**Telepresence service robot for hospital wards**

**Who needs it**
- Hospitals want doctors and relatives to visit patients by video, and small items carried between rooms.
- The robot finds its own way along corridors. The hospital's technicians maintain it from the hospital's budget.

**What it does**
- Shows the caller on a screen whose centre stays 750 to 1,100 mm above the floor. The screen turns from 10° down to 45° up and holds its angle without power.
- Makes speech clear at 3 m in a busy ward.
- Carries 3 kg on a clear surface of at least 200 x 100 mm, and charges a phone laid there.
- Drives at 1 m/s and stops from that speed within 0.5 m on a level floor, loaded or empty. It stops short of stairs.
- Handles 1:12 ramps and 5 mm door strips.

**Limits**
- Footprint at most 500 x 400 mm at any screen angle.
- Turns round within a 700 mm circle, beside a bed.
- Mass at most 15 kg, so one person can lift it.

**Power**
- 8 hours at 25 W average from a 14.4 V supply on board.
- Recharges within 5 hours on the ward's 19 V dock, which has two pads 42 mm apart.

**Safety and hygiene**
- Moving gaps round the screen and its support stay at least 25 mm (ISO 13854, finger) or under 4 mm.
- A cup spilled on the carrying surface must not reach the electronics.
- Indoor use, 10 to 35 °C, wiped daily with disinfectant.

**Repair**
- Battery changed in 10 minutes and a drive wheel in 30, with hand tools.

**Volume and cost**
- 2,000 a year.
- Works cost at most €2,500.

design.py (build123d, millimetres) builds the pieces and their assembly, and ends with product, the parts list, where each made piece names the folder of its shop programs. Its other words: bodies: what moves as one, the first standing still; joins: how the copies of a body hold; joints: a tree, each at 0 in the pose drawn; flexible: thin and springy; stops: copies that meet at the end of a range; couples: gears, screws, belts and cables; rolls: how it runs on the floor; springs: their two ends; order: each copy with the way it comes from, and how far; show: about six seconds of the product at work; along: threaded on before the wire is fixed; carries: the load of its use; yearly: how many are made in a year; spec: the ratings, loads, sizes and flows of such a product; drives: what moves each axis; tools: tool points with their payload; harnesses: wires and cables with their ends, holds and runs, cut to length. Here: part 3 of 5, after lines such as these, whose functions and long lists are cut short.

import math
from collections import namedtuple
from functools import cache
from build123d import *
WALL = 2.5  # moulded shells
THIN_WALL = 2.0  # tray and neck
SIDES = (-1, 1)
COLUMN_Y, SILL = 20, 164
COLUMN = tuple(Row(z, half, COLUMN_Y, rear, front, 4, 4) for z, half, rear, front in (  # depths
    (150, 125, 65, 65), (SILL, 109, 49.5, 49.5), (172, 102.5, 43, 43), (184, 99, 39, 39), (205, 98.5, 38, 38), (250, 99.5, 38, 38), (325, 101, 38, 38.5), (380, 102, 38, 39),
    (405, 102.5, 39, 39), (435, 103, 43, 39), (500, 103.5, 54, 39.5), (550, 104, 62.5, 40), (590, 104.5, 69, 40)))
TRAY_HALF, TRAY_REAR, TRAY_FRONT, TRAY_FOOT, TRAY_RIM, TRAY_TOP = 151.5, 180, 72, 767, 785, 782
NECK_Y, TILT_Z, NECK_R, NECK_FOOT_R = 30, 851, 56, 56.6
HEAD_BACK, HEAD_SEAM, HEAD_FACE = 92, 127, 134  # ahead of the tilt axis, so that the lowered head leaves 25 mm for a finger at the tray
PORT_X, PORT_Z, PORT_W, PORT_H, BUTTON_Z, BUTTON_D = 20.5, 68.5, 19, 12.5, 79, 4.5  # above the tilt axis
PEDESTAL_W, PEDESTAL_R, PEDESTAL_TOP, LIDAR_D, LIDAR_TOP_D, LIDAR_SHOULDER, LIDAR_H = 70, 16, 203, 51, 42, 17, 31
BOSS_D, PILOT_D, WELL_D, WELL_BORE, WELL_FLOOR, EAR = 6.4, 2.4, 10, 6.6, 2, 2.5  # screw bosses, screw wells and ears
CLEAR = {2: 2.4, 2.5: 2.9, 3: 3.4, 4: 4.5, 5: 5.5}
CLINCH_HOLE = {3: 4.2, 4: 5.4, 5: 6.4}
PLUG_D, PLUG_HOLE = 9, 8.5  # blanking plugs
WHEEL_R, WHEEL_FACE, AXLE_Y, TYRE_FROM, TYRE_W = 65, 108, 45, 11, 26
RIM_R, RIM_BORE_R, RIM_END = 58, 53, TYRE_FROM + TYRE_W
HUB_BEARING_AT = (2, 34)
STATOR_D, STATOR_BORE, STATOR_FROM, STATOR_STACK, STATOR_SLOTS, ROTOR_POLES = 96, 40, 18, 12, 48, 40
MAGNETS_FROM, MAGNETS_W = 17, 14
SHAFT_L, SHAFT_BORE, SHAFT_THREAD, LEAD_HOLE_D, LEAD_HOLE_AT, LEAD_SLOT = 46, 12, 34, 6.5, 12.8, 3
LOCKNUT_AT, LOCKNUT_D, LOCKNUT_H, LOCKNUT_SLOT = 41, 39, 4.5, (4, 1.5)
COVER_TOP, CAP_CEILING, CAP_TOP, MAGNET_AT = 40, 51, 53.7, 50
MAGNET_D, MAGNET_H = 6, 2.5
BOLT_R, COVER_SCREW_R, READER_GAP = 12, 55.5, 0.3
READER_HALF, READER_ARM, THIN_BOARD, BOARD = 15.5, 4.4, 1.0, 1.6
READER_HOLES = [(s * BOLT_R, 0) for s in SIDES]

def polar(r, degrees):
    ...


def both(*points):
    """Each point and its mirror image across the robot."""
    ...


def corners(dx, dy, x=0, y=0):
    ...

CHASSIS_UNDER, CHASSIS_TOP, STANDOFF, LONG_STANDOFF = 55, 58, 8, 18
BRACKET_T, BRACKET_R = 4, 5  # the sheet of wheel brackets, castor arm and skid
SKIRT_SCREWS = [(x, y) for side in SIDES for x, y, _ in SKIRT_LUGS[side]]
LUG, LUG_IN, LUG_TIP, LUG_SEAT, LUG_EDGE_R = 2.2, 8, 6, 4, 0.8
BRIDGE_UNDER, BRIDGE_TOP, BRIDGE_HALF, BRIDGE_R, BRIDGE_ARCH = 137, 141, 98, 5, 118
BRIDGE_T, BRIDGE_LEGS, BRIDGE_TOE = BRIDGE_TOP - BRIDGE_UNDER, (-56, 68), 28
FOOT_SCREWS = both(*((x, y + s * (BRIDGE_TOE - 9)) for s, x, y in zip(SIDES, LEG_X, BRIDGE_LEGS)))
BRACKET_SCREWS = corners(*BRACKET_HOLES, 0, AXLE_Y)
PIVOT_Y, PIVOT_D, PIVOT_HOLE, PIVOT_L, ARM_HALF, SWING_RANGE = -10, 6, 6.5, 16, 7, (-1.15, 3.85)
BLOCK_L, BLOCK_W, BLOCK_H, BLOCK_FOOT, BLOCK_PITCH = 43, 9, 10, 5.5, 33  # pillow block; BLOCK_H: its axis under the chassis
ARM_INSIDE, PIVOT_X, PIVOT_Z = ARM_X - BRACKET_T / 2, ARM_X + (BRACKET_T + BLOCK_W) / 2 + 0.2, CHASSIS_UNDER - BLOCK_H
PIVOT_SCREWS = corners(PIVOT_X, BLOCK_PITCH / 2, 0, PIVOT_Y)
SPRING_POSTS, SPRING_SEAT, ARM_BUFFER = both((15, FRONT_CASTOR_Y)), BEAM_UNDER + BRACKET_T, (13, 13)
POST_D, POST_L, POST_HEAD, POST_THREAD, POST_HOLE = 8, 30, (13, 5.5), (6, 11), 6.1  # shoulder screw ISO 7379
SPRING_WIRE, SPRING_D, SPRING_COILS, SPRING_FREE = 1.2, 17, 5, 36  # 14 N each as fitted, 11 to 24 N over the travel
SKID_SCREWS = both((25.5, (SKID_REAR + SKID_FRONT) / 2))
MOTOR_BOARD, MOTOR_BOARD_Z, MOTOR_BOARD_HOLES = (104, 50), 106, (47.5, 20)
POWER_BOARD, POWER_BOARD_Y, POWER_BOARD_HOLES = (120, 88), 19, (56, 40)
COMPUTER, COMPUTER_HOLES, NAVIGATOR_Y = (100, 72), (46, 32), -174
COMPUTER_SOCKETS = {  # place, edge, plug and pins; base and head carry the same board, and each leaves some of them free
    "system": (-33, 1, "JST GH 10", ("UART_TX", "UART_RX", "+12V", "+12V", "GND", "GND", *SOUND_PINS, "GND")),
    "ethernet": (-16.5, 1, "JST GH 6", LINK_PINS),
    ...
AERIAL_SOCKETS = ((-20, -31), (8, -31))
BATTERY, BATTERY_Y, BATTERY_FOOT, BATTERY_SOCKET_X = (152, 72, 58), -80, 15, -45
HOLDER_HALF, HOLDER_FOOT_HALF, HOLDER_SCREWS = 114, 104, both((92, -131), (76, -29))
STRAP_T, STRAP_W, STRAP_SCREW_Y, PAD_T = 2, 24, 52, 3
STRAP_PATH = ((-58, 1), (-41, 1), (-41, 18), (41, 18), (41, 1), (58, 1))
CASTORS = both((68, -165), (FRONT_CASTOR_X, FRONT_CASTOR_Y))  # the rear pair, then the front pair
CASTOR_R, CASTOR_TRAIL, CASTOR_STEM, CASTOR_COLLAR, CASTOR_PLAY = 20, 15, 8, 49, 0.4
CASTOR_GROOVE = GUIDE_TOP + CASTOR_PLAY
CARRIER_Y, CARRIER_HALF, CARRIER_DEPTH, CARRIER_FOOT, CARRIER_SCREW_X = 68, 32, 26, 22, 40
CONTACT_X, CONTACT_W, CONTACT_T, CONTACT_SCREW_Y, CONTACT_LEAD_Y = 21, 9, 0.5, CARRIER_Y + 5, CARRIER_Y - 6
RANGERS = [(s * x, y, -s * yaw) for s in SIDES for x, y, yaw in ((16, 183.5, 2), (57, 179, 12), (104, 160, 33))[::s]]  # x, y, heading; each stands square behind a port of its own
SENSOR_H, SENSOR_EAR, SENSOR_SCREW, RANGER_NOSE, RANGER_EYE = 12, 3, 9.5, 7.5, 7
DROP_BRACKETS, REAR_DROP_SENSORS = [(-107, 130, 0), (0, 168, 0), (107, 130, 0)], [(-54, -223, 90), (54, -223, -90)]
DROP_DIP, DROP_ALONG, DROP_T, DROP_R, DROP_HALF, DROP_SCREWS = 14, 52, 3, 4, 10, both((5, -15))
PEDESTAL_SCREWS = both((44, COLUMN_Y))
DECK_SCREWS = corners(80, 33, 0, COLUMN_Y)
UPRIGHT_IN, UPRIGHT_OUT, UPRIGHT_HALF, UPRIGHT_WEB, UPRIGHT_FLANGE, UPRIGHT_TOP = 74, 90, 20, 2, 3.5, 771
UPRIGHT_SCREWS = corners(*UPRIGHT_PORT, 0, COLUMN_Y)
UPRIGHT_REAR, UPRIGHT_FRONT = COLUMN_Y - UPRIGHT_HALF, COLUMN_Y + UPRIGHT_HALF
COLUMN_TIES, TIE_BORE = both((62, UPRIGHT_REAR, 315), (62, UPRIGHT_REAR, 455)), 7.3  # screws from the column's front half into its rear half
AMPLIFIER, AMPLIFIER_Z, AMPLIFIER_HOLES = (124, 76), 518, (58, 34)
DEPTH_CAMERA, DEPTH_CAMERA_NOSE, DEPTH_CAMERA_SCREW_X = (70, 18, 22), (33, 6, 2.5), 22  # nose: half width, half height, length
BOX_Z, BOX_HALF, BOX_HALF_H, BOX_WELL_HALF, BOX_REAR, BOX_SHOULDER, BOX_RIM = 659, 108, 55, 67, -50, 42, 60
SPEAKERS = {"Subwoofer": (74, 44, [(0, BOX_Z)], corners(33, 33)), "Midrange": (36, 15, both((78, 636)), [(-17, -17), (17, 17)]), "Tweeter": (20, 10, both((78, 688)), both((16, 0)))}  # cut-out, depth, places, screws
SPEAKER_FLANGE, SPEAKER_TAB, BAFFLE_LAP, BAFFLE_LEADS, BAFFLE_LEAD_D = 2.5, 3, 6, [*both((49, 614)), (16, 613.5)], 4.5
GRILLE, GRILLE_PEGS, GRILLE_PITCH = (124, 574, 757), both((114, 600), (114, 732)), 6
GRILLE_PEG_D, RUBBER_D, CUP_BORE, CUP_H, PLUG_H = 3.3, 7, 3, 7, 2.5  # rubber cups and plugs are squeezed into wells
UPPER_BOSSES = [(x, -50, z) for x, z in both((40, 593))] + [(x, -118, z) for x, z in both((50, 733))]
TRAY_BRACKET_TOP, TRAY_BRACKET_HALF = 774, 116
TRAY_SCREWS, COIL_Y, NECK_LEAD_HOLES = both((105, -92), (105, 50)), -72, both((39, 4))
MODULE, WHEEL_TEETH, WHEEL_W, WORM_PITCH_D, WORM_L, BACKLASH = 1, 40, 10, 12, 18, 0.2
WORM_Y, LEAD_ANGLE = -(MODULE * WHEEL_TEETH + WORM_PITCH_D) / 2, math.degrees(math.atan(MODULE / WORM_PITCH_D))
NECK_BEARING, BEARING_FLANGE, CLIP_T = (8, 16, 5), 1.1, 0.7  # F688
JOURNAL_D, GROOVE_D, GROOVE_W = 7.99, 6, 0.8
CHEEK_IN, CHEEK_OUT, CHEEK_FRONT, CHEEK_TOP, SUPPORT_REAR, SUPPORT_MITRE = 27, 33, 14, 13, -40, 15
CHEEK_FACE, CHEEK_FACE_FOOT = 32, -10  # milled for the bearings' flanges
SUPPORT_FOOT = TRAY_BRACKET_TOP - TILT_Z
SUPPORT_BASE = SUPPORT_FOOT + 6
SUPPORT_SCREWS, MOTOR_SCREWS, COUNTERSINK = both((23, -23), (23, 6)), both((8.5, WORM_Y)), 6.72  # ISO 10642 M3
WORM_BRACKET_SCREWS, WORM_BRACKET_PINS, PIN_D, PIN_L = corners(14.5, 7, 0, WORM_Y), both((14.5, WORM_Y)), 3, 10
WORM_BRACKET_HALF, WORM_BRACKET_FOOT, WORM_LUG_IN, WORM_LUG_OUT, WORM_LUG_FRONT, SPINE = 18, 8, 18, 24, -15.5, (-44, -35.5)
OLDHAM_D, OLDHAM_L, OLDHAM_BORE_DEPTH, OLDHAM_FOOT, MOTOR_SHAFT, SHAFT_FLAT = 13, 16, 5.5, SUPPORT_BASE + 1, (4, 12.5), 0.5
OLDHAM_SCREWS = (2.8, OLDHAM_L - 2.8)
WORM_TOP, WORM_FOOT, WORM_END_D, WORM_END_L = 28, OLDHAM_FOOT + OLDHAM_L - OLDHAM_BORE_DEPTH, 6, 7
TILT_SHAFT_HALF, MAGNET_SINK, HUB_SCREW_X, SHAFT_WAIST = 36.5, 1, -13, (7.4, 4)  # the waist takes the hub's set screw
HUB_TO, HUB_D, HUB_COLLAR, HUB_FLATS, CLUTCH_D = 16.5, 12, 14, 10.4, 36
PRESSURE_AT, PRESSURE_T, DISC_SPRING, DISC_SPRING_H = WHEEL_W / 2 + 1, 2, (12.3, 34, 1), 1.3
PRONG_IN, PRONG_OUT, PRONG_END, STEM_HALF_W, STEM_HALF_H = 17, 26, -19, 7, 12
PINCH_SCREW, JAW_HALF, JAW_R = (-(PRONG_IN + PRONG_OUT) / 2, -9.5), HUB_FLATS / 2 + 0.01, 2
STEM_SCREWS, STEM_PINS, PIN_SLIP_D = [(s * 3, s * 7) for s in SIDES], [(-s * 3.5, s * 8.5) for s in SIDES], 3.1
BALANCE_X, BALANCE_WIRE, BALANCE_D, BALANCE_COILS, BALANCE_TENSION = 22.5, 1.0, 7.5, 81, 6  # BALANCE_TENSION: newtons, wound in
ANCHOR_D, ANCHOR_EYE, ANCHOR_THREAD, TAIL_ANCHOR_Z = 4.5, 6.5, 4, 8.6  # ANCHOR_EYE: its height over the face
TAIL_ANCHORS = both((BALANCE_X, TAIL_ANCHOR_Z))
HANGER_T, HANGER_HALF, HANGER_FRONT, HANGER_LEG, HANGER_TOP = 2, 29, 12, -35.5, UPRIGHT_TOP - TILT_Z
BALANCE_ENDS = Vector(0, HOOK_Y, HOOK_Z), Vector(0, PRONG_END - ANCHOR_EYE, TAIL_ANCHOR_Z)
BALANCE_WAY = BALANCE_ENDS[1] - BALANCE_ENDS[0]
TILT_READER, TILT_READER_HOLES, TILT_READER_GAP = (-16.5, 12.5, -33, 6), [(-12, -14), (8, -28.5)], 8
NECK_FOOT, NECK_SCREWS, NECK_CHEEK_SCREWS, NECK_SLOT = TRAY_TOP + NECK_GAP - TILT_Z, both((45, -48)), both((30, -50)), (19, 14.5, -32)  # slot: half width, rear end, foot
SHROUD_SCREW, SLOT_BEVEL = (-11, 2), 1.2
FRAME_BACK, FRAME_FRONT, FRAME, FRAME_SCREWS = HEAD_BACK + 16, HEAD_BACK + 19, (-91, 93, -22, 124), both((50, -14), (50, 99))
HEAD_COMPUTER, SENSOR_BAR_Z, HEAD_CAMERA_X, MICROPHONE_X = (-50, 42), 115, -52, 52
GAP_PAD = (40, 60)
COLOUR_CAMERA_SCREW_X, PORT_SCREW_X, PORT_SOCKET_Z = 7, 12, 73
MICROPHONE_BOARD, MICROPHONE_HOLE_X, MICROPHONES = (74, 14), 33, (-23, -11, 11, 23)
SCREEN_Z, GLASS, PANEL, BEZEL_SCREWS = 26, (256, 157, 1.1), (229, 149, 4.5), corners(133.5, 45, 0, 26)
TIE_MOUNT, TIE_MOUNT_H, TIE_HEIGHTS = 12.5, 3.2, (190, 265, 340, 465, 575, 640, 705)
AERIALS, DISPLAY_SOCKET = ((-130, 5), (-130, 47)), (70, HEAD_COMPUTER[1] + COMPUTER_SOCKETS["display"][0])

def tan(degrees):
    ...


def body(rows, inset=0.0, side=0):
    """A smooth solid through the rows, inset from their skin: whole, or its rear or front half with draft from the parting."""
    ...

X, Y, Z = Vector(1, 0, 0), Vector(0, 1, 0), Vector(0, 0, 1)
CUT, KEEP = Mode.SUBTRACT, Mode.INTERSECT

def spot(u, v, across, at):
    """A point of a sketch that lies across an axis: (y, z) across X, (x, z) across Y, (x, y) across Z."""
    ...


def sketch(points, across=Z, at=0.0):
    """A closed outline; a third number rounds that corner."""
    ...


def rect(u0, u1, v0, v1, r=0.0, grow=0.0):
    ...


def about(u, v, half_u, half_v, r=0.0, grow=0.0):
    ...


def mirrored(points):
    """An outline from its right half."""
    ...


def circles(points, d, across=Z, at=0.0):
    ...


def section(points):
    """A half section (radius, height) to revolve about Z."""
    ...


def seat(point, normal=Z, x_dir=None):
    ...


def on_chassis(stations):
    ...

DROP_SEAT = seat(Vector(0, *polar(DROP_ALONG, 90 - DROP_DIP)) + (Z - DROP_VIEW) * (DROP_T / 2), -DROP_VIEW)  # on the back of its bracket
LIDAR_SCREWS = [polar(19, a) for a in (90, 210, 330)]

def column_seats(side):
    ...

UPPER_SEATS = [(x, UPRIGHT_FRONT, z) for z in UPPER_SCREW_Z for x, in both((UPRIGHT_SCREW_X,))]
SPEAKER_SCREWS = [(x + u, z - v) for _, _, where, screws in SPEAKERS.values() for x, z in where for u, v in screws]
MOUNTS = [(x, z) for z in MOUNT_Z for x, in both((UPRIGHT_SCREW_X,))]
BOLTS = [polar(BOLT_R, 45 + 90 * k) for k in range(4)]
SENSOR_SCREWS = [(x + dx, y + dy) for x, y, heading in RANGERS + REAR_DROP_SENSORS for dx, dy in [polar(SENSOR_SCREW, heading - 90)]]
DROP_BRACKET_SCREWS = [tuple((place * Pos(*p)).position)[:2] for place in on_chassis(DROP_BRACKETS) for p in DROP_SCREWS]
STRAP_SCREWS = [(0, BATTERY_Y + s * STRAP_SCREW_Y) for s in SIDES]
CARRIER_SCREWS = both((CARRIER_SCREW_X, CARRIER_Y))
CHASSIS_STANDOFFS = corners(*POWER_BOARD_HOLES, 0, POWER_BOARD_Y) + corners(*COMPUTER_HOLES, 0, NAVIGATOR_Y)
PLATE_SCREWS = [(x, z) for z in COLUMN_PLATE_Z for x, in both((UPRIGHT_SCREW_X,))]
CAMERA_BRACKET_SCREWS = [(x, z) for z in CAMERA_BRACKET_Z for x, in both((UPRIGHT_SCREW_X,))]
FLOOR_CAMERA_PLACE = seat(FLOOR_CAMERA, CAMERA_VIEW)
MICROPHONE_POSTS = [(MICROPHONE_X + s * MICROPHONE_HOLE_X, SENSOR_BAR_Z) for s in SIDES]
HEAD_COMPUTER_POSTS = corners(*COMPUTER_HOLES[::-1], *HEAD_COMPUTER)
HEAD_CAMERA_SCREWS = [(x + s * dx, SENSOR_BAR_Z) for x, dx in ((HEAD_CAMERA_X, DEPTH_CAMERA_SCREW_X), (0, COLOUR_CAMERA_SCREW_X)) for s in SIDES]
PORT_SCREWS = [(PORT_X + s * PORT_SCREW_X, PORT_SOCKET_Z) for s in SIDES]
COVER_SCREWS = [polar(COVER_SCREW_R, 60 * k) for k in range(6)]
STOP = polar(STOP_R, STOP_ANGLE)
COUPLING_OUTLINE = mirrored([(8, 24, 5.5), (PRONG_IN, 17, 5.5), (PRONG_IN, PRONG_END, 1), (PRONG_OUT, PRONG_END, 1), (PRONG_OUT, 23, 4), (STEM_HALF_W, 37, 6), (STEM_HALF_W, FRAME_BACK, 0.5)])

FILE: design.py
def make_head_coupling():
    with BuildPart() as piece:
        extrude(sketch(COUPLING_OUTLINE, Z, -STEM_HALF_H), 2 * STEM_HALF_H, dir=Z)
        extrude(circles([(0, 0)], NECK_BEARING[0] + 0.02, X, -PRONG_OUT), 2 * PRONG_OUT, mode=CUT)
        extrude(sketch(rect(PRONG_END - 5, HUB_COLLAR / 2, -JAW_HALF, JAW_HALF, JAW_R), X, -PRONG_OUT), PRONG_OUT - PRONG_IN, dir=X, mode=CUT)  # the left prong is a clamp on the hub's flats
        extrude(circles([PINCH_SCREW], CLEAR[4]), STEM_HALF_H, mode=CUT)
        extrude(circles([PINCH_SCREW], 4), -STEM_HALF_H, mode=CUT)
        extrude(circles(STEM_PINS, PIN_D, Y, FRAME_BACK), FRAME_FRONT - FRAME_BACK - PIN_L, mode=CUT)
        extrude(circles(STEM_SCREWS, 4, Y, FRAME_BACK), -10, mode=CUT)
        extrude(circles(STEM_SCREWS, 3.3, Y, FRAME_BACK), -12.5, mode=CUT)
        extrude(circles(TAIL_ANCHORS, 3, Y, PRONG_END), ANCHOR_THREAD + 1, mode=CUT)
        extrude(circles(TAIL_ANCHORS, 2.5, Y, PRONG_END), ANCHOR_THREAD + 2, mode=CUT)
    return piece.part


def grooved(at):
    """The corners of a circlip's groove (DIN 6799) in an 8 mm journal, beside the bearing face at that height."""
    low, high = sorted((at, at + math.copysign(GROOVE_W, at)))
    return [(JOURNAL_D / 2, low), (GROOVE_D / 2, low), (GROOVE_D / 2, high), (JOURNAL_D / 2, high)]


TILT_CLIP, WORM_CLIP = CHEEK_FACE + BEARING_FLANGE + 0.05, WORM_LUG_OUT + BEARING_FLANGE + 0.05

def make_tilt_shaft():
    r, end, pocket = JOURNAL_D / 2, TILT_SHAFT_HALF, MAGNET_D / 2 + 0.05
    waist = [(radius, HUB_SCREW_X + s * SHAFT_WAIST[1] / 2) for s in SIDES for radius in (SHAFT_WAIST[0] / 2, r)[::s]]
    with BuildPart() as piece:
        revolve(section([(0, MAGNET_SINK - end), (pocket, MAGNET_SINK - end), (pocket, -end), (r - 0.3, -end), (r, 0.3 - end), *grooved(-TILT_CLIP), *waist, *grooved(TILT_CLIP), (r, end - 1), (r - 1, end), (0, end)]), Axis.Z)
    return piece.part


WORM_TIP_R, WORM_ROOT_R, WORM_LEAD = WORM_PITCH_D / 2 + MODULE, WORM_PITCH_D / 2 - 1.25 * MODULE, math.pi * MODULE


def worm_gap(r):
    """Half the width of the worm's groove at that radius."""
    return WORM_LEAD / 4 + (r - WORM_PITCH_D / 2) * tan(20)


def make_worm():
    r, end, step, over = JOURNAL_D / 2, WORM_END_D / 2 - 0.01, WORM_FOOT + WORM_END_L, WORM_TIP_R + 0.3
    with BuildPart() as turn:
        groove = section([(WORM_ROOT_R, -worm_gap(WORM_ROOT_R)), (over, -worm_gap(over)), (over, worm_gap(over)), (WORM_ROOT_R, worm_gap(WORM_ROOT_R))])
        sweep(groove, Edge.make_helix(WORM_LEAD, WORM_LEAD, WORM_PITCH_D / 2), is_frenet=True)
    with BuildPart() as piece:
        revolve(section([(0, WORM_FOOT), (end - 0.3, WORM_FOOT), (end, WORM_FOOT + 0.3), (end, step), (r, step + 1), *grooved(-WORM_CLIP), (r, -WORM_L / 2), (WORM_TIP_R, -WORM_L / 2),
                         (WORM_TIP_R, WORM_L / 2), (r, WORM_L / 2), *grooved(WORM_CLIP), (r, WORM_TOP - 0.3), (r - 0.3, WORM_TOP), (0, WORM_TOP)]).rotate(Axis.Z, 40), Axis.Z)
        for k in range(-4, 4):
            add(Pos(0, 0, k * WORM_LEAD) * turn.part, mode=CUT)
        extrude(sketch(rect(-r, SHAFT_FLAT - WORM_END_D / 2, -r, r), Z, WORM_FOOT), WORM_END_L - 1, dir=Z, mode=CUT)
    return piece.part


def gear_sketch(at):
    """Involute teeth of 20 degrees, one of them centred on +x."""
    pitch = MODULE * WHEEL_TEETH / 2
    base, root, tip = pitch * math.cos(math.radians(20)), pitch - 1.25 * MODULE, pitch + MODULE
    involute = lambda r: math.degrees(math.tan(a := math.acos(min(base / r, 1))) - a)
    half = lambda r: math.degrees((math.pi * MODULE / 2 - BACKLASH) / 2 / pitch) + involute(pitch) - involute(r)
    edges = []
    for k in range(WHEEL_TEETH):
        rising, falling, following = ([(*polar(r, (k + step) * 360 / WHEEL_TEETH + s * half(r)), at) for r in (root, pitch, tip)] for step, s in ((0, -1), (0, 1), (1, -1)))
        edges += [Edge.make_three_point_arc(*rising), Edge.make_line(rising[2], falling[2]), Edge.make_three_point_arc(*falling[::-1]), Edge.make_line(falling[0], following[0])]
    return Face(Wire(edges))


WHEEL_TWIST = math.degrees(WHEEL_W * tan(LEAD_ANGLE) / (MODULE * WHEEL_TEETH / 2))


def make_worm_wheel():
    with BuildPart() as piece:
        loft([gear_sketch(0), gear_sketch(WHEEL_W).rotate(Axis.Z, WHEEL_TWIST)], ruled=True)
        extrude(circles([(0, 0)], HUB_D + 0.1), WHEEL_W, mode=CUT)
    return piece.part


HUB_STEPS = [(HUB_COLLAR / 2, -PRONG_OUT), (HUB_COLLAR / 2, -9), (CLUTCH_D / 2, -9), (CLUTCH_D / 2, -PRESSURE_AT), (HUB_D / 2, -PRESSURE_AT), (HUB_D / 2, HUB_TO - 0.7), (HUB_D / 2 - 0.7, HUB_TO)]
FLATS_FROM = PRESSURE_AT - 0.8  # the washers may wear this far


def make_clutch_hub():
    bore = NECK_BEARING[0] / 2 + 0.01
    with BuildPart() as piece:
        revolve(section([(bore, -PRONG_OUT), *HUB_STEPS, (bore, HUB_TO)]), Axis.Z)
        extrude(circles([(0, HUB_SCREW_X)], 3, Y), HUB_COLLAR, mode=CUT)
        extrude([sketch(about(0, s * (HUB_FLATS / 2 + 2), HUB_D, 2), Z, -PRONG_OUT) for s in SIDES], PRONG_OUT - PRONG_IN, dir=Z, mode=CUT)
        extrude([sketch(about(s * (HUB_FLATS / 2 + 2), 0, 2, HUB_D), Z, FLATS_FROM) for s in SIDES], HUB_TO, dir=Z, mode=CUT)
    return piece.part


def make_pressure_plate():
    """It is keyed on the hub's flats, so a slipping clutch can't turn its nut."""
    with BuildPart() as hole:
        extrude(circles([(0, 0)], HUB_D + 0.3), PRESSURE_T)
        extrude(sketch(about(0, 0, (HUB_FLATS + 0.3) / 2, HUB_D)), PRESSURE_T, dir=Z, mode=KEEP)
    with BuildPart() as piece:
        extrude(circles([(0, 0)], CLUTCH_D), PRESSURE_T)
        add(hole.part, mode=CUT)
    return piece.part


# ---------------------------------------------------------------- bare circuit boards
def centred(size):
    return about(0, 0, size[0] / 2, size[1] / 2, 2)


READER_OUTLINE = [(*((x, y), (-y, x), (-x, -y), (y, -x))[k], r) for k in range(4) for x, y, r in ((READER_HALF, -READER_ARM, 1), (READER_HALF, READER_ARM, 1), (READER_ARM, READER_ARM, 4))]
BOARDS = {  # outline, screw holes, their size, thickness
    "power_board": (centred(POWER_BOARD), corners(*POWER_BOARD_HOLES), 3.2, BOARD),
    "motor_board": (centred(MOTOR_BOARD), corners(*MOTOR_BOARD_HOLES), 3.2, BOARD),
    "amplifier_board": (centred(AMPLIFIER), corners(*AMPLIFIER_HOLES), 3.2, BOARD),
    "wheel_encoder_board": (READER_OUTLINE, READER_HOLES, 2.2, THIN_BOARD),
    "tilt_encoder_board": (rect(*TILT_READER, 2), TILT_READER_HOLES, 3.2, THIN_BOARD),
    "microphone_board": (centred(MICROPHONE_BOARD), both((MICROPHONE_HOLE_X, 0)), 3.2, THIN_BOARD),
}


def bare_board(name):
    outline, holes, d, t = BOARDS[name]
    with BuildPart() as piece:
        extrude(sketch(outline), t, dir=Z)
        extrude(circles(holes, d), t, mode=CUT)
    return piece.part


def make_power_board():
    return bare_board("power_board")


def make_motor_board():
    return bare_board("motor_board")


def make_amplifier_board():
    return bare_board("amplifier_board")


def make_wheel_encoder_board():
    return bare_board("wheel_encoder_board")


def make_tilt_encoder_board():
    return bare_board("tilt_encoder_board")


def make_microphone_board():
    return bare_board("microphone_board")


# ---------------------------------------------------------------- bought units
def make_stator():
    r, top, mid = STATOR_D / 2, STATOR_FROM + STATOR_STACK, STATOR_FROM + STATOR_STACK / 2
    with BuildPart() as piece:
        revolve(section([(STATOR_BORE / 2, STATOR_FROM), (25, STATOR_FROM), (25, mid - 2), (34, mid - 2), (34, STATOR_FROM), (r, STATOR_FROM), (r, top), (34, top), (34, mid + 2), (25, mid + 2), (25, top), (STATOR_BORE / 2, top)]), Axis.Z)
        with BuildSketch(Plane.XY.offset(STATOR_FROM)):
            with PolarLocations(r, STATOR_SLOTS, 180 / STATOR_SLOTS):
                Rectangle(4, 1.6)
        extrude(amount=STATOR_STACK, mode=CUT)
        with BuildSketch(Plane.XY.offset(STATOR_FROM - 3)):
            with PolarLocations(r - 6.5, STATOR_SLOTS):
                Rectangle(7.5, 4.2)
        extrude(amount=STATOR_STACK + 6)
    return piece.part


def make_magnet_ring():
    with BuildPart() as piece:
        revolve(section(rect(STATOR_D / 2 + 0.6, RIM_BORE_R - 0.03, MAGNETS_FROM, MAGNETS_FROM + MAGNETS_W)), Axis.Z)
        with BuildSketch(Plane.XY.offset(MAGNETS_FROM)):
            with PolarLocations(STATOR_D / 2, ROTOR_POLES):
                Rectangle(5, 1.2)
        extrude(amount=MAGNETS_W, mode=CUT)
    return piece.part


def ring(bore, outside, height):
    with BuildPart() as piece:
        revolve(section(rect(bore / 2, outside / 2, 0, height)), Axis.Z)
    return piece.part


def raceway(r, width, play):
    return [(r, 0.3 * width - play), (r - 0.6, 0.4 * width - play), (r - 0.6, 0.6 * width + play), (r, 0.7 * width + play)]


def inner_ring(bore, outside, width):
    land = bore / 2 + (outside - bore) / 6
    with BuildPart() as piece:
        revolve(section([(bore / 2, 0), (land, 0), *raceway(land, width, 0.03), (land, width), (bore / 2, width)]), Axis.Z)
    return piece.part


def outer_ring(bore, outside, width, flange=0.0):
    """With its balls and shields; a flange lies at z = 0."""
    shield, land, r = bore / 2 + (outside - bore) / 6 + 0.04, outside / 2 - (outside - bore) / 6, outside / 2
    rim = [(r + 1, 0), (r + 1, flange), (r, flange)] if flange else [(r, 0)]
    with BuildPart() as piece:
        revolve(section([(shield, 0.4), (land, 0.4), (land, 0), *rim, (r, width), (land, width), (land, width - 0.4), (shield, width - 0.4), *raceway(shield, width, 0)[::-1]]), Axis.Z)
    return piece.part


def make_cable_bush():
    with BuildPart() as piece:
        revolve(section([(5, -1.9), (SHAFT_BORE / 2 - 0.2, -1.9), (SHAFT_BORE / 2 + 0.2, -1.4), (SHAFT_BORE / 2 + 0.2, 0), (7.4, 0), (7.4, 1.5, 0.5), (5, 1.5, 1)]), Axis.Z)
    return piece.part


def make_tie_mount():
    with BuildPart() as piece:
        extrude(sketch(about(0, 0, TIE_MOUNT / 2, TIE_MOUNT / 2, 1)), 1, dir=Z)
        extrude(sketch(about(0, 0, 3.5, 2)), TIE_MOUNT_H, dir=Z)
        extrude(sketch(about(0, 0, 1.8, 3), Z, 1), 1.4, dir=Z, mode=CUT)
    return piece.part


def make_castor_stem():
    r = CASTOR_STEM / 2
    with BuildPart() as piece:
        revolve(section([(0, 27), (r, 27), (r, CASTOR_COLLAR - 3), (8, CASTOR_COLLAR - 3), (8, CASTOR_COLLAR), (r, CASTOR_COLLAR), (r, CASTOR_GROOVE), (GROOVE_D / 2, CASTOR_GROOVE), (GROOVE_D / 2, CASTOR_GROOVE + CLIP_T + 0.05),
                         (r, CASTOR_GROOVE + CLIP_T + 0.05), (r, CASTOR_GROOVE + 2.5), (r - 0.5, CASTOR_GROOVE + 3), (0, CASTOR_GROOVE + 3)]), Axis.Z)
    return piece.part


def make_castor_fork():
    axle = [(-CASTOR_TRAIL, CASTOR_R)]
    with BuildPart() as piece:
        extrude(circles(axle, 2 * CASTOR_R + 6, X, -16), 32)
        extrude(circles(axle, 2 * CASTOR_R + 2, X, -16), 32, mode=CUT)
        extrude(sketch(rect(-30, 10, CASTOR_R + 6, 50), X, -16), 32, dir=X, mode=KEEP)
        extrude(circles(axle, 2 * CASTOR_R - 6, X, -6.9), 13.8)
        extrude(circles([(0, 0)], 13.4, Z, 22), CASTOR_COLLAR - 3 - 22)
        extrude(circles([(0, 0)], CASTOR_STEM + 0.1, Z, 26.9), 20, mode=CUT)
        extrude(circles(axle, 5.1, X, -8), 16, mode=CUT)
    return piece.part


def make_castor_roller():
    half = [(2.5, 7.2), (CASTOR_R, 7.2, 1.5), (CASTOR_R, 16, 3), (14, 16), (13, 14.5), (6, 14.5), (5, 16), (0, 16)]
    with BuildPart() as piece:
        revolve(section([(p[0], -p[1], *p[2:]) for p in reversed(half)] + half), Axis.Z)
    return piece.part


def make_castor_spring():
    return ring(SPRING_D - 2 * SPRING_WIRE, SPRING_D, CHASSIS_UNDER - SPRING_SEAT)


def make_balance_spring():
    return ring(BALANCE_D - 2 * BALANCE_WIRE, BALANCE_D, BALANCE_WAY.length)


def make_spring_anchor():
    r = ANCHOR_D / 2
    with BuildPart() as piece:
        revolve(section([(0, -ANCHOR_THREAD), (1.2, -ANCHOR_THREAD), (1.5, 0.3 - ANCHOR_THREAD), (1.5, 0), (r, 0), (r, 2.5), (0, 2.5)]), Axis.Z)
        extrude(sketch(mirrored([(2, 2.5), (2, ANCHOR_EYE + 2, 1.9)]), X), 0.8, dir=X, both=True)
        extrude(circles([(0, ANCHOR_EYE)], 1.6, X), 1, both=True, mode=CUT)
    return piece.part


def make_pivot_pin():
    """Its knurled shank is pressed into the sheet, up to the head."""
    r, knurl = PIVOT_D / 2, PIVOT_HOLE / 2 + 0.04
    with BuildPart() as piece:
        revolve(section([(0, -0.5), (4, -0.5), (4, 0), (knurl, 0), (knurl, 3), (r, 3.5), (r, PIVOT_L - 1), (r - 0.6, PIVOT_L), (0, PIVOT_L)]), Axis.Z)
    return piece.part


def make_pillow_block():
    with BuildPart() as piece:
        extrude(sketch(mirrored([(BLOCK_L / 2, BLOCK_H), (BLOCK_L / 2, BLOCK_H - BLOCK_FOOT, 1), (11, BLOCK_H - BLOCK_FOOT, 1), (8, -8, 8)]), X, -BLOCK_W / 2), BLOCK_W, dir=X)
        extrude(circles([(0, 0)], PIVOT_D + 0.06, X, -BLOCK_W / 2), BLOCK_W, mode=CUT)
        extrude(circles([(0, s * BLOCK_PITCH / 2) for s in SIDES], CLEAR[4]), BLOCK_H, mode=CUT)
    return piece.part


def make_battery():
    with BuildPart() as piece:
        extrude(sketch(about(0, 0, BATTERY[0] / 2, BATTERY[1] / 2, 6)), BATTERY[2], dir=Z)
        fillet(piece.edges().filter_by(Plane.XY), 3)
    return piece.part


def sensor_module(looks_down):
    with BuildPart() as piece:
        extrude(sketch(about(0, 0, 7, 4.5, 1)), SENSOR_H, dir=Z)
        extrude(sketch(rect(-4, 4, -SENSOR_SCREW - 4, 0, 3)), SENSOR_EAR, dir=Z)
        extrude(circles([(0, -SENSOR_SCREW)], CLEAR[3]), SENSOR_EAR, mode=CUT)
        extrude(circles([(0, 0)], 7 if looks_down else 3), -2.5)
        if not looks_down:  # emitter and receiver, each behind its own glass
            extrude(sketch(about(0, RANGER_EYE, 5.5, 2.8, 2), Y), RANGER_NOSE, dir=Y)
            extrude(circles(both((2.5, RANGER_EYE)), 3, Y, RANGER_NOSE), -0.5, mode=CUT)
    return piece.part


def make_computer():
    with BuildPart() as piece:
        extrude(sketch(centred(COMPUTER)), BOARD, dir=Z)
        extrude(circles(corners(*COMPUTER_HOLES), 3.3), BOARD, mode=CUT)
        extrude(sketch(about(0, 0, 32, 22, 2), Z, BOARD), 7.5, dir=Z)
        extrude([sketch(about(0, 5 * k, 33, 1.6), Z, BOARD + 3.5) for k in range(-3, 4)], 5, dir=Z, mode=CUT)
        extrude([sketch(about(x, edge * (COMPUTER[1] / 2 - 2.5), (0.25 if "FFC" in plug else 0.625) * len(pins) + 1.6, 2.5), Z, BOARD) for x, edge, plug, pins in COMPUTER_SOCKETS.values()], 4.4, dir=Z)
        extrude(circles(AERIAL_SOCKETS, 2, Z, BOARD), 1.2)
    return piece.part


def make_lidar():
    with BuildPart() as piece:
        revolve(section([(0, 0), (LIDAR_D / 2, 0), (LIDAR_D / 2, 4), (LIDAR_D / 2 - 0.8, 4.5), (LIDAR_D / 2 - 1, LIDAR_SHOULDER, 1), (LIDAR_D / 2 - 2.8, LIDAR_SHOULDER + 1),
                         (LIDAR_TOP_D / 2, LIDAR_H, 1.5), (0, LIDAR_H)]), Axis.Z)
        extrude(circles(LIDAR_SCREWS, 3), 7, mode=CUT)
    return piece.part


def make_depth_camera():
    w, h, depth = DEPTH_CAMERA
    with BuildPart() as piece:
        extrude(sketch(about(0, 0, w / 2, h / 2, 3)), depth - DEPTH_CAMERA_NOSE[2], dir=Z)
        extrude(sketch(about(0, 0, *DEPTH_CAMERA_NOSE[:2], 5)), depth, dir=Z)
        extrude(circles([(-24, 0), (4, 0), (24, 0)], 8, Z, depth), -0.8, mode=CUT)
        extrude(circles(both((DEPTH_CAMERA_SCREW_X, 0)), 3), 6, mode=CUT)
    return piece.part


def make_colour_camera():
    with BuildPart() as piece:
        extrude(sketch(about(0, 0, 11, 8, 2)), 14, dir=Z)
        revolve(section([(0, 14), (4.5, 14), (4.5, 22.5), (3.2, 22.5), (2.6, 21.6), (0, 22)]), Axis.Z)
        extrude(circles(both((COLOUR_CAMERA_SCREW_X, 0)), 3), 6, mode=CUT)
    return piece.part


def make_service_port():
    with BuildPart() as piece:
        extrude(sketch(about(PORT_X, PORT_SOCKET_Z, 16, 11.5, 2), Y, FRAME_BACK), 9, dir=-Y)
        extrude(sketch(about(PORT_X, PORT_Z, PORT_W / 2, PORT_H / 2, 1.5, -0.4), Y, HEAD_BACK + 2), 6, dir=Y)
        extrude(circles([(PORT_X, BUTTON_Z)], BUTTON_D, Y, HEAD_BACK + 2.5), 6)
        extrude(sketch(about(PORT_X, PORT_Z, 6.25, 2.56), Y, HEAD_BACK + 2), 9, dir=Y, mode=CUT)  # USB type A
        extrude(sketch(about(PORT_X, PORT_Z + 0.9, 5.55, 0.92), Y, HEAD_BACK + 2.6), 9, dir=Y)
        extrude(circles(PORT_SCREWS, 3, Y, FRAME_BACK), -6, mode=CUT)
    return piece.part


def make_display():
    under = HEAD_FACE - GLASS[2] - 0.1
    with BuildPart() as piece:
        extrude(sketch(about(0, SCREEN_Z, GLASS[0] / 2, GLASS[1] / 2, 20), Y, under), GLASS[2], dir=Y)
        extrude(sketch(about(0, SCREEN_Z, PANEL[0] / 2, PANEL[1] / 2, 0.5), Y, under), PANEL[2], dir=-Y)
        extrude(sketch(about(DISPLAY_SOCKET[0] + 2.5, DISPLAY_SOCKET[1], 2.5, 8), Y, under), PANEL[2] + 3.2, dir=-Y)
    return piece.part


def make_gap_pad():
    """As squeezed between the head's computer and the frame, which spreads its heat."""
    with BuildPart() as piece:
        extrude(sketch(centred(GAP_PAD)), FRAME_BACK + STANDOFF - FRAME_FRONT, dir=Z)
    return piece.part


def make_aerial():
    with BuildPart() as piece:
        extrude(sketch(about(0, 0, 5, 17, 1)), 0.4, dir=Z)
        extrude(sketch(about(3, 0, 2, 2)), 2, dir=Z)
    return piece.part


def speaker(name):
    d, depth, _, screws = SPEAKERS[name]
    r = d / 2
    with BuildPart() as piece:
        extrude(sketch(about(0, 0, max(screws[-1][0], r) + 4, r + 4, 4)), SPEAKER_FLANGE, dir=Z)
        revolve(section([(0, 0), (r, 0), (r, -3), (0.6 * r, -0.55 * depth), (0.6 * r, -depth), (0, -depth)]), Axis.Z)
        extrude(sketch(rect(-3, 3, 0, 0.6 * r + SPEAKER_TAB), Z, -0.55 * depth), SPEAKER_TAB, dir=-Z)  # its solder tabs
        revolve(section([(0, 3), (0.92 * r, 3), (0.88 * r, 1.5), (0.76 * r, 2), (0.3 * r, 2 - 0.28 * depth), (0, 2 - 0.16 * depth)]), Axis.Z, mode=CUT)
        extrude(circles(screws, CLEAR[3]), SPEAKER_FLANGE, mode=CUT)
    return piece.part


def make_rubber_mount():
    height = BOX_RIM - UPRIGHT_FRONT
    with BuildPart() as piece:
        revolve(section([(0, -5), (1.5, -5), (1.5, 0), (6, 0), (6, 2), (5, height / 2, 20), (6, height - 2), (6, height), (1.5, height), (1.5, height - 7), (0, height - 7)]), Axis.Z)
    return piece.part


def make_charging_coil():
    with BuildPart() as piece:
        revolve(section([(0, -1.2), (10, -1.2), (10, 0), (22, 0), (22, -1.2), (25, -1.2), (25, -2.4), (0, -2.4)]), Axis.Z)
        extrude(sketch(about(0, 0, 18, 13, 2), Z, -2.4), 3, dir=-Z)
    return piece.part


def make_tilt_motor():
    with BuildPart() as piece:
        revolve(section([(0, -51), (12.2, -51), (12.2, -19), (12.5, -19), (12.5, 0), (3.5, 0), (3.5, 2.5), (2.03, 2.5), (2.03, -6), (0, -6)]), Axis.Z)
        extrude(circles([(x, 0) for x, _ in MOTOR_SCREWS], 3), -7, mode=CUT)
    return piece.part


def make_tilt_motor_shaft():
    d, length = MOTOR_SHAFT
    with BuildPart() as piece:
        extrude(circles([(0, 0)], d, Z, -5.9), length + 5.9)
        extrude(sketch(rect(-3, 3, d / 2 - 0.5, 3), Z, 4.5), length, dir=Z, mode=CUT)
    return piece.part


def make_oldham_coupling():
    with BuildPart() as piece:
        extrude(circles([(0, 0)], OLDHAM_D), OLDHAM_L)
        extrude(circles([(0, 0)], MOTOR_SHAFT[0] + 0.02), OLDHAM_BORE_DEPTH + 0.5, mode=CUT)
        extrude(circles([(0, 0)], WORM_END_D + 0.02, Z, OLDHAM_L), -OLDHAM_BORE_DEPTH - 0.5, mode=CUT)
        extrude(circles([(0, z) for z in OLDHAM_SCREWS], 3, Y), OLDHAM_D, mode=CUT)
    return piece.part


def make_disc_spring():
    bore, outside, t = DISC_SPRING
    with BuildPart() as piece:
        revolve(section([(bore / 2, DISC_SPRING_H - t), (outside / 2 - 0.3, 0), (outside / 2, 0), (outside / 2, t), (bore / 2 + 0.3, DISC_SPRING_H), (bore / 2, DISC_SPRING_H)]), Axis.Z)
    return piece.part


# ---------------------------------------------------------------- standard parts
HEADS = {"ISO4762 M3": (5.5, 3, 2.5), "ISO4762 M4": (7, 4, 3), "ISO7380 M2.5": (4.7, 1.3, 1.5), "ISO7380 M4": (7.6, 2.2, 2.5), "ISO7380 M5": (9.5, 2.75, 3),
         "ISO7045 M2": (4, 1.6, 0), "ISO7045 M3": (5.6, 2.4, 0), "TAPPING 2.9": (5.5, 2.4, 0)}  # across, high, key


def screw(name):
    kind, length = name.split("x")
    (across, high, key), r, length = HEADS[kind], float(kind.split()[1].lstrip("M")) / 2, float(length)
    tip = [(0.3, -length), (r, 2.3 - length)] if "TAPPING" in kind else [(0.76 * r, -length), (r, 0.24 * r - length)]
    crown = {"ISO4762": [(across / 2, 0.9 * high), (0.45 * across, high)], "ISO7380": [(across / 2, 0.15 * high), (0.45 * across, 0.4 * high), (0.23 * across, high)]}.get(kind.split()[0], [(across / 2, 0.45 * high), (0.3 * across, high)])
    with BuildPart() as piece:
        revolve(section([(0, -length), *tip, (r, 0), (across / 2, 0), *crown, (0, high)]), Axis.Z)
        with BuildSketch(Plane.XY.offset(high)):
            if key:
                RegularPolygon(key / 2, 6, major_radius=False)
            else:
                Rectangle(0.5 * across, 0.12 * across)
                Rectangle(0.12 * across, 0.5 * across)
        extrude(amount=-0.55 * high, mode=CUT)
    return piece.part


def keyed(outline, top, key, depth):
    """A turned screw with a hexagon socket."""
    with BuildPart() as piece:
        revolve(section(outline), Axis.Z)
        with BuildSketch(Plane.XY.offset(top)):
            RegularPolygon(key / 2, 6, major_radius=False)
        extrude(amount=-depth, mode=CUT)
    return piece.part


def make_motor_screw():
    return keyed([(0, -12), (1.2, -12), (1.5, -11.7), (1.5, 1.5 - COUNTERSINK / 2), (COUNTERSINK / 2, 0), (0, 0)], 0, 2, 1.3)


def make_shoulder_screw():
    r, tip, head, top = POST_THREAD[0] / 2, -POST_THREAD[1], POST_HEAD[0] / 2, POST_L + POST_HEAD[1]
    return keyed([(0, tip), (r - 0.6, tip), (r, tip + 0.6), (r, 0), (POST_D / 2, 0), (POST_D / 2, POST_L), (head, POST_L), (head, top), (0, top)], top, 4, 3.3)


def make_spring_pin():
    with BuildPart() as piece:
        add(dowel(PIN_D, PIN_L))
        extrude([*circles([(0, 0)], PIN_D - 1.2), sketch(rect(0, PIN_D, -0.2, 0.2))], PIN_L, dir=Z, mode=CUT)
    return piece.part


def make_set_screw():
    return keyed([(0, -3), (1.15, -3), (1.5, -2.64), (1.5, 0), (0, 0)], 0, 1.5, 1.2)


def press_nut(size, across):
    with BuildPart() as piece:
        revolve(section([(size / 2, -0.9), (CLINCH_HOLE[size] / 2, -0.9), (CLINCH_HOLE[size] / 2, 0), (across / 2, 0), (across / 2, 2), (size / 2, 2)]), Axis.Z)
    return piece.part


def nut(size, flats, height, crown=0.0):
    """A hexagon nut; a lock nut has a crown for its nylon ring."""
    r, corner = flats / 2, 0.58 * flats
    with BuildPart() as piece:
        with BuildSketch():
            RegularPolygon(r, 6, major_radius=False)
        extrude(amount=height)
        revolve(section([(size / 2, 0), (r, 0), (corner, 0.06 * flats), (corner, height - 0.06 * flats), (r, height), (size / 2, height)]), Axis.Z, mode=KEEP)
        if crown:
            revolve(section([(size / 2, height), (r - 0.3, height), (r - 1, height + crown), (size / 2, height + crown)]), Axis.Z)
    return piece.part


def make_circlip():
    with BuildPart() as piece:
        revolve(section(rect(GROOVE_D / 2, 6, 0, CLIP_T)), Axis.Z)
        extrude(sketch(rect(0, 7, -2.6, 2.6)), CLIP_T, dir=Z, mode=CUT)
    return piece.part


def dowel(d, length):
    with BuildPart() as piece:
        extrude(circles([(0, 0)], d), length)
        chamfer(piece.edges().filter_by(GeomType.CIRCLE), min(0.1 * d, 0.08 * length))
    return piece.part


# ---------------------------------------------------------------- where each copy sits
HERE, TILT = Location(), Pos(0, NECK_Y, TILT_Z)
TURNS = {"left": Rot(0, 0, 180), "right": HERE}
DRIVES = {side: Pos(0, AXLE_Y) * turn for side, turn in TURNS.items()}
HUBS = {side: drive * seat((WHEEL_FACE, 0, WHEEL_R), X) for side, drive in DRIVES.items()}
MOTOR_BOARDS = {side: drive * seat((WHEEL_FACE - STANDOFF, 0, MOTOR_BOARD_Z), -X, -Y) for side, drive in DRIVES.items()}
POWER_PLACE, NAVIGATOR_PLACE = (Pos(0, y, CHASSIS_UNDER + LONG_STANDOFF) for y in (POWER_BOARD_Y, NAVIGATOR_Y))
AMPLIFIER_PLACE = seat((0, UPRIGHT_REAR - 2 + STANDOFF, AMPLIFIER_Z), Y, -X)
HEAD_COMPUTER_PLACE = TILT * seat((HEAD_COMPUTER[0], FRAME_BACK + STANDOFF, HEAD_COMPUTER[1]), Y, Z)
MICROPHONE_PLACE = TILT * seat((MICROPHONE_X, FRAME_BACK + LONG_STANDOFF + THIN_BOARD, SENSOR_BAR_Z), -Y)
TILT_READER_PLACE = TILT * seat((-CHEEK_OUT - TILT_READER_GAP - THIN_BOARD, 0, 0), X)
WORM_PLACE, WORM_PHASE = TILT * Pos(0, WORM_Y, 0), Rot(0, 0, -90)
NECK_BEARINGS = {"left": seat((-CHEEK_FACE - BEARING_FLANGE, 0, 0), X), "right": seat((CHEEK_FACE + BEARING_FLANGE, 0, 0), -X),
                 "lower": seat((0, WORM_Y, -WORM_LUG_OUT - BEARING_FLANGE)), "upper": seat((0, WORM_Y, WORM_LUG_OUT + BEARING_FLANGE), -Z)}


def pattern(points, normal, at, frame=HERE):
    """A place at each point of a face that looks along normal."""
    return [frame * seat(spot(*p[:2], normal, at), normal) for p in points]


def on_wheels(points=((0, 0),), at=0.0):
    return {side: pattern(points, Z, at, hub) for side, hub in HUBS.items()}


def on_tilt_axis(*along):
    return [TILT * seat((x, 0, 0), X) for x in along]


def on_column_front(x, z):
    """A blanking plug that lies level with the column's skin at its outer edge."""
    skin = max(hit.Y for hit, _ in body(COLUMN, 0, 1).find_intersection_points(Axis((abs(x) + PLUG_HOLE / 2, 0, z), Y)))
    return seat((x, skin - PLUG_H, z), Y)


DROP_SEATS = [place * DROP_SEAT for place in on_chassis(DROP_BRACKETS)]
HUB_BEARINGS = {f"{side} {end}": [hub * Pos(0, 0, z)] for side, hub in HUBS.items() for end, z in zip(("inner", "outer"), HUB_BEARING_AT)}
PLACES = {  # piece: its places, or its places by use
    **{name: [HERE] for name in ("Rear skirt", "Front skirt", "Castor arm", "Nose skid", "Deck", "Battery holder", "Contact carrier", "Bridge", "Rear column shell", "Front column shell", "Window liner", "Column plate",
                                 "Camera bracket", "Rear upper shell", "Front upper shell", "Vent mesh", "Speaker cover", "Speaker box", "Speaker baffle", "Tray bracket", "Tray")},
    **{name: [TILT] for name in ("Rear neck shell", "Front neck shell", "Neck shroud", "Tilt support", "Spring hanger", "Worm bracket", "Head coupling", "Head back", "Head frame", "Head bezel", "Display", "Service port")},
    **{name: on_wheels() for name in ("Wheel shaft", "Wheel rotor", "Wheel cover", "Tyre", "Wheel motor stator", "Wheel motor magnet ring")},
    **{name: [Pos(x, y, 0) for x, y in CASTORS] for name in ("Castor stem", "Castor fork")},
    **{name: pattern(where, Y, BOX_RIM + WALL) for name, (_, _, where, _) in SPEAKERS.items()},
    **{f"Wheel bearing {part} ring": HUB_BEARINGS for part in ("inner", "outer")},
    **{f"Neck bearing {part} ring": {use: [TILT * place] for use, place in NECK_BEARINGS.items()} for part in ("inner", "outer")},
    "Chassis": [Pos(0, 0, CHASSIS_UNDER)],
    "Wheel bracket": list(DRIVES.values()),
    "Pivot pin": {"Castor arm-1": [seat((s * ARM_INSIDE, PIVOT_Y, PIVOT_Z), X * s) for s in SIDES]},
    "Pillow block": pattern(both((PIVOT_X, PIVOT_Y)), Z, PIVOT_Z),
    "Castor spring": pattern(SPRING_POSTS, Z, SPRING_SEAT),
    "Shoulder screw": pattern(SPRING_POSTS, -Z, CHASSIS_UNDER),
    "Lock nut M6": pattern(SPRING_POSTS, Z, CHASSIS_TOP),
    "Arm buffer": pattern(SPRING_POSTS, -Z, CHASSIS_UNDER),
    "Wheel locknut": on_wheels(at=LOCKNUT_AT),
    "Wheel encoder board": on_wheels(at=SHAFT_L + READER_GAP),
    "Nylon washer": on_wheels(READER_HOLES, SHAFT_L),
    "Encoder magnet": {**on_wheels(at=MAGNET_AT), "tilt": on_tilt_axis(MAGNET_SINK - TILT_SHAFT_HALF - MAGNET_H)},
    "Cable bush": {side: pattern([(0, 0)], -Z, -BRACKET_T, hub) for side, hub in HUBS.items()},

    "Tie mount": {"Chassis-1": [seat((x, y, CHASSIS_TOP), Z, way) for x, y, way in ((24, 110, Y), (43, 165, X), (92, -104, -Y), (88, -175, -Y), (0, -230, -X), (-62, -130, -Y), (-58, -195, -Y))],
                  "Bridge-1": [seat((s * 32, BRIDGE_LEGS[1] + BRIDGE_T / 2, BRIDGE_ARCH + 7), Y, -X) for s in (1, -1)],
                  "Battery strap-1": [seat((5, BATTERY_Y, CHASSIS_TOP + STRAP_PATH[2][1] + STRAP_T / 2), Z, -Y)], "Tilt support-1": [TILT * seat((CHEEK_OUT, -15, -22), X, Vector(0, *polar(1, 70)))],
                  **{f"Upright-{k}": [seat((s * (UPRIGHT_OUT - UPRIGHT_WEB), COLUMN_Y, z), X * -s, Z) for z in TIE_HEIGHTS] for k, s in enumerate(SIDES, 1)}},
    "Motor board": list(MOTOR_BOARDS.values()),
    "Power board": [POWER_PLACE],
    "Amplifier board": [AMPLIFIER_PLACE],
    "Computer": [NAVIGATOR_PLACE, HEAD_COMPUTER_PLACE],
    "Castor guide": {"rear": pattern(CASTORS[:2], Z, CHASSIS_UNDER), "front": pattern(CASTORS[2:], Z, CHASSIS_UNDER)},
    "Guide nut": {"rear": pattern(CASTORS[:2], Z, CHASSIS_TOP), "front": pattern(CASTORS[2:], Z, CHASSIS_UNDER + BRACKET_T)},
    "Castor roller": [seat((x, y - CASTOR_TRAIL, CASTOR_R), X) for x, y in CASTORS],
    "Battery": [Pos(0, BATTERY_Y, BATTERY_FOOT)],
    "Battery strap": [Pos(0, BATTERY_Y, CHASSIS_TOP)],
    "Battery pad": [Pos(0, BATTERY_Y, CHASSIS_TOP + STRAP_PATH[2][1] - STRAP_T / 2 - PAD_T)],
    "Charge contact": [Pos(s * CONTACT_X, 0, 0) for s in SIDES],
    "Distance sensor": on_chassis(RANGERS),
    "Proximity sensor": DROP_SEATS + on_chassis(REAR_DROP_SENSORS),
    "Sensor bracket": on_chassis(DROP_BRACKETS),
    "Lidar pedestal": [Pos(0, COLUMN_Y, BRIDGE_TOP)],
    "Lidar": [Pos(0, COLUMN_Y, PEDESTAL_TOP)],
    "Upright": [Pos(0, COLUMN_Y, BRIDGE_TOP) * turn * Pos(UPRIGHT_OUT, 0, 0) for turn in TURNS.values()],
    "Camera hood": [FLOOR_CAMERA_PLACE],
    "Depth camera": [FLOOR_CAMERA_PLACE, TILT * seat((HEAD_CAMERA_X, FRAME_FRONT, SENSOR_BAR_Z), Y, -X)],
    "Colour camera": pattern([(0, SENSOR_BAR_Z)], Y, FRAME_FRONT, TILT),
    "Rubber mount": pattern(MOUNTS, Y, UPRIGHT_FRONT),
    "Rubber cup": pattern(GRILLE_PEGS, Y, BOX_RIM + WELL_FLOOR),
    "Screw plug": pattern(BEZEL_SCREWS, Y, HEAD_FACE - PLUG_H, TILT),
    "Blanking plug": {**on_wheels(BOLTS, CAP_TOP - PLUG_H), "tray": pattern(TRAY_SCREWS, Z, TRAY_TOP - PLUG_H), "column": [on_column_front(x, z) for x, _, z in COLUMN_TIES]},
    "Gap pad": pattern([HEAD_COMPUTER], Y, FRAME_FRONT, TILT),
    "Phone charger": [Pos(0, COIL_Y, TRAY_TOP - THIN_WALL)],
    "Tilt motor": [WORM_PLACE * Pos(0, 0, SUPPORT_FOOT)],
    "Tilt motor shaft": [WORM_PLACE * Pos(0, 0, SUPPORT_FOOT)],
    "Worm": [WORM_PLACE * WORM_PHASE],
    "Oldham coupling": [WORM_PLACE * Pos(0, 0, OLDHAM_FOOT)],
    "Set screw": {**{use: pattern([(0, OLDHAM_FOOT + z)], Y, d / 2 - SHAFT_FLAT + 3, WORM_PLACE) for use, z, d in zip(("motor", "worm"), OLDHAM_SCREWS, (MOTOR_SHAFT[0], WORM_END_D))},
                  "hub": pattern([(HUB_SCREW_X, 0)], Z, SHAFT_WAIST[0] / 2 + 3, TILT)},
    "Worm wheel": [on_tilt_axis(-WHEEL_W / 2)[0] * Rot(0, 0, 180 / WHEEL_TEETH - WHEEL_TWIST / 2)],
    "Tilt shaft": on_tilt_axis(0),
    "Clutch hub": on_tilt_axis(0),
    "Friction washer": on_tilt_axis(-PRESSURE_AT, WHEEL_W / 2),
    "Pressure plate": on_tilt_axis(PRESSURE_AT),
    "Disc spring": on_tilt_axis(PRESSURE_AT + PRESSURE_T),
    "Clutch nut": on_tilt_axis(PRESSURE_AT + PRESSURE_T + DISC_SPRING_H),
    "Pinch screw": pattern([PINCH_SCREW], Z, STEM_HALF_H, TILT),
    "Spring pin": {"worm bracket": pattern(WORM_BRACKET_PINS, Z, SUPPORT_FOOT, TILT), "stem": pattern(STEM_PINS, Y, FRAME_FRONT - PIN_L, TILT)},
    "Stop pin": [TILT * seat((s * CHEEK_OUT, *STOP), X * -s) for s in SIDES],
    "Stop buffer": [TILT * seat((s * CHEEK_IN, *STOP), X * -s) for s in SIDES],
    "Spring anchor": {"tail": pattern(TAIL_ANCHORS, -Y, PRONG_END, TILT)},
    "Balance spring": [TILT * seat(BALANCE_ENDS[0] + X * (s * BALANCE_X), BALANCE_WAY) for s in SIDES],
    "Tilt encoder board": [TILT_READER_PLACE],
    "Board spacer": pattern(TILT_READER_HOLES, -X, -CHEEK_OUT, TILT),
    "Microphone board": [MICROPHONE_PLACE],
    "Microphone gasket": pattern([(0, 0)], -Z, 0, MICROPHONE_PLACE),
    "Aerial": pattern(AERIALS, -Y, HEAD_FACE - WALL, TILT),
    "Circlip": {"rear": pattern(CASTORS[:2], Z, CASTOR_GROOVE), "front": pattern(CASTORS[2:], Z, CASTOR_GROOVE), **{use: [TILT * place * Pos(0, 0, -CLIP_T - 0.06)] for use, place in NECK_BEARINGS.items()}},
    "Press nut M4": {"Chassis-1": pattern(HOLDER_SCREWS + SKID_SCREWS, Z, CHASSIS_TOP), "Tray bracket-1": pattern(TRAY_SCREWS, -Z, UPRIGHT_TOP),
                     **{f"Wheel bracket-{k}": pattern(BOLTS, -Z, -BRACKET_T, hub) for k, hub in enumerate(HUBS.values(), 1)}},
    "Press nut M5": {"Chassis-1": pattern(FOOT_SCREWS + BRACKET_SCREWS, -Z, CHASSIS_UNDER)},
    "Standoff": {"Column plate-1": pattern(corners(*AMPLIFIER_HOLES), Z, -STANDOFF, AMPLIFIER_PLACE), "Head frame-1": pattern(HEAD_COMPUTER_POSTS, Y, FRAME_BACK, TILT),
                 **{f"Wheel bracket-{k}": pattern(corners(*MOTOR_BOARD_HOLES), Z, -STANDOFF, board) for k, board in enumerate(MOTOR_BOARDS.values(), 1)}},
    "Long standoff": {"Chassis-1": pattern(CHASSIS_STANDOFFS, Z, CHASSIS_UNDER), "Head frame-1": pattern(MICROPHONE_POSTS, Y, FRAME_BACK, TILT)},
    "Wheel bolt": on_wheels(BOLTS, SHAFT_L),
    "Cover screw": on_wheels(COVER_SCREWS, COVER_TOP),
    "Encoder screw": on_wheels(READER_HOLES, SHAFT_L + READER_GAP + THIN_BOARD),
    "Screw M3x6": {
        "sensors": pattern(SENSOR_SCREWS, Z, CHASSIS_TOP + SENSOR_EAR), "strap": pattern(STRAP_SCREWS, Z, CHASSIS_TOP + STRAP_T),
        "carrier": pattern(CARRIER_SCREWS, -Z, CHASSIS_UNDER - EAR), "skirt": pattern(SKIRT_SCREWS, -Z, CHASSIS_UNDER - LUG),
        "sensor brackets": pattern(DROP_BRACKET_SCREWS, Z, CHASSIS_TOP + DROP_T), **{f"drop sensor {k}": pattern([(0, -SENSOR_SCREW)], Z, SENSOR_EAR, place) for k, place in enumerate(DROP_SEATS, 1)},
        **{f"{side} board": pattern(corners(*MOTOR_BOARD_HOLES), Z, BOARD, board) for side, board in MOTOR_BOARDS.items()},
        "base boards": pattern(CHASSIS_STANDOFFS, Z, CHASSIS_UNDER + LONG_STANDOFF + BOARD), "amplifier": pattern(corners(*AMPLIFIER_HOLES), Z, BOARD, AMPLIFIER_PLACE),
        "pedestal": pattern(PEDESTAL_SCREWS, Z, BRIDGE_TOP + EAR), "deck": pattern(DECK_SCREWS, Z, BRIDGE_TOP + WELL_FLOOR),
        "column plate": pattern(PLATE_SCREWS, -Y, UPRIGHT_REAR - 2), "camera bracket": pattern(CAMERA_BRACKET_SCREWS, Y, UPRIGHT_FRONT + 2),
        "floor camera": pattern(both((DEPTH_CAMERA_SCREW_X, 0)), -Z, -2, FLOOR_CAMERA_PLACE), "speaker box": pattern(MOUNTS, Y, BOX_RIM + WALL),
        "column": [seat(Vector(p) + Y * (s * WELL_FLOOR), Y * s) for s in SIDES for p in column_seats(s)], "upper": [seat(Vector(p) + Y * WELL_FLOOR, Y) for p in UPPER_SEATS],
        "neck": pattern(NECK_CHEEK_SCREWS, Y, CHEEK_FRONT + WELL_FLOOR, TILT),
        "head boards": pattern(corners(*COMPUTER_HOLES), Z, BOARD, HEAD_COMPUTER_PLACE) + pattern(both((MICROPHONE_HOLE_X, 0)), -Z, 0, MICROPHONE_PLACE)},
    "Screw M3x8": {"lidar": pattern(LIDAR_SCREWS, -Z, PEDESTAL_TOP - WALL, Pos(0, COLUMN_Y, 0)), "cameras": pattern(HEAD_CAMERA_SCREWS, -Y, FRAME_BACK, TILT), "port": pattern(PORT_SCREWS, Y, FRAME_FRONT, TILT)},
    "Motor screw": pattern(MOTOR_SCREWS, Z, SUPPORT_BASE, TILT),
    "Screw M3x12": pattern(WORM_BRACKET_SCREWS, -Z, SUPPORT_FOOT, TILT),
    "Screw M3x14": pattern(TILT_READER_HOLES, -Z, 0, TILT_READER_PLACE),
    "Screw M4x8": {"holder": pattern(HOLDER_SCREWS, -Z, CHASSIS_UNDER - EAR), "tray": pattern(TRAY_SCREWS, Z, TRAY_BRACKET_TOP + WELL_FLOOR)},
    "Screw M4x10": {"stem": pattern(STEM_SCREWS, Y, FRAME_FRONT, TILT), "pivots": pattern(PIVOT_SCREWS, -Z, CHASSIS_UNDER - BLOCK_FOOT), "skid": pattern(SKID_SCREWS, -Z, CHASSIS_UNDER - BRACKET_T),
                    "support": pattern(SUPPORT_SCREWS, -Z, HANGER_TOP - HANGER_T, TILT)},
    "Screw M5x10": {"bridge": pattern(FOOT_SCREWS, Z, CHASSIS_TOP + BRIDGE_T), "drives": pattern(BRACKET_SCREWS, Z, CHASSIS_TOP + BRACKET_T)},
    "Screw M5x16": {"foot": pattern(UPRIGHT_SCREWS, -Z, BRIDGE_UNDER), "top": pattern(UPRIGHT_SCREWS, Z, TRAY_BRACKET_TOP)},
    "Tapping screw": {"contacts": pattern(both((CONTACT_X, CONTACT_SCREW_Y)), -Z, CARRIER_FOOT - CONTACT_T), "speakers": pattern(SPEAKER_SCREWS, Y, BOX_RIM + WALL + SPEAKER_FLANGE),
                      "upper": [seat(Vector(p) + Y * t, Y) for p, t in zip(UPPER_BOSSES, (2, 2, 3, 3))], "neck": pattern(NECK_SCREWS, Y, WELL_FLOOR, TILT), "column": [seat(Vector(p) + Y * WELL_FLOOR, Y) for p in COLUMN_TIES],
                      "frame": pattern(FRAME_SCREWS, Y, FRAME_FRONT, TILT), "shroud": pattern([SHROUD_SCREW], Y, FRAME_FRONT, TILT), "bezel": pattern(BEZEL_SCREWS, Y, HEAD_SEAM + WELL_FLOOR, TILT)},
}


def placed(piece, use=None):
    """The names and places of a piece's copies: all, or those of one use."""
    uses = PLACES[piece] if isinstance(PLACES[piece], dict) else {None: PLACES[piece]}
    every = [(key, place) for key, some in uses.items() for place in some]
    return {f"{piece}-{k}": place for k, (key, place) in enumerate(every, 1) if use in (None, key)}


def names(*pieces, use=None):
    return [name for piece in pieces for name in placed(piece, use)]
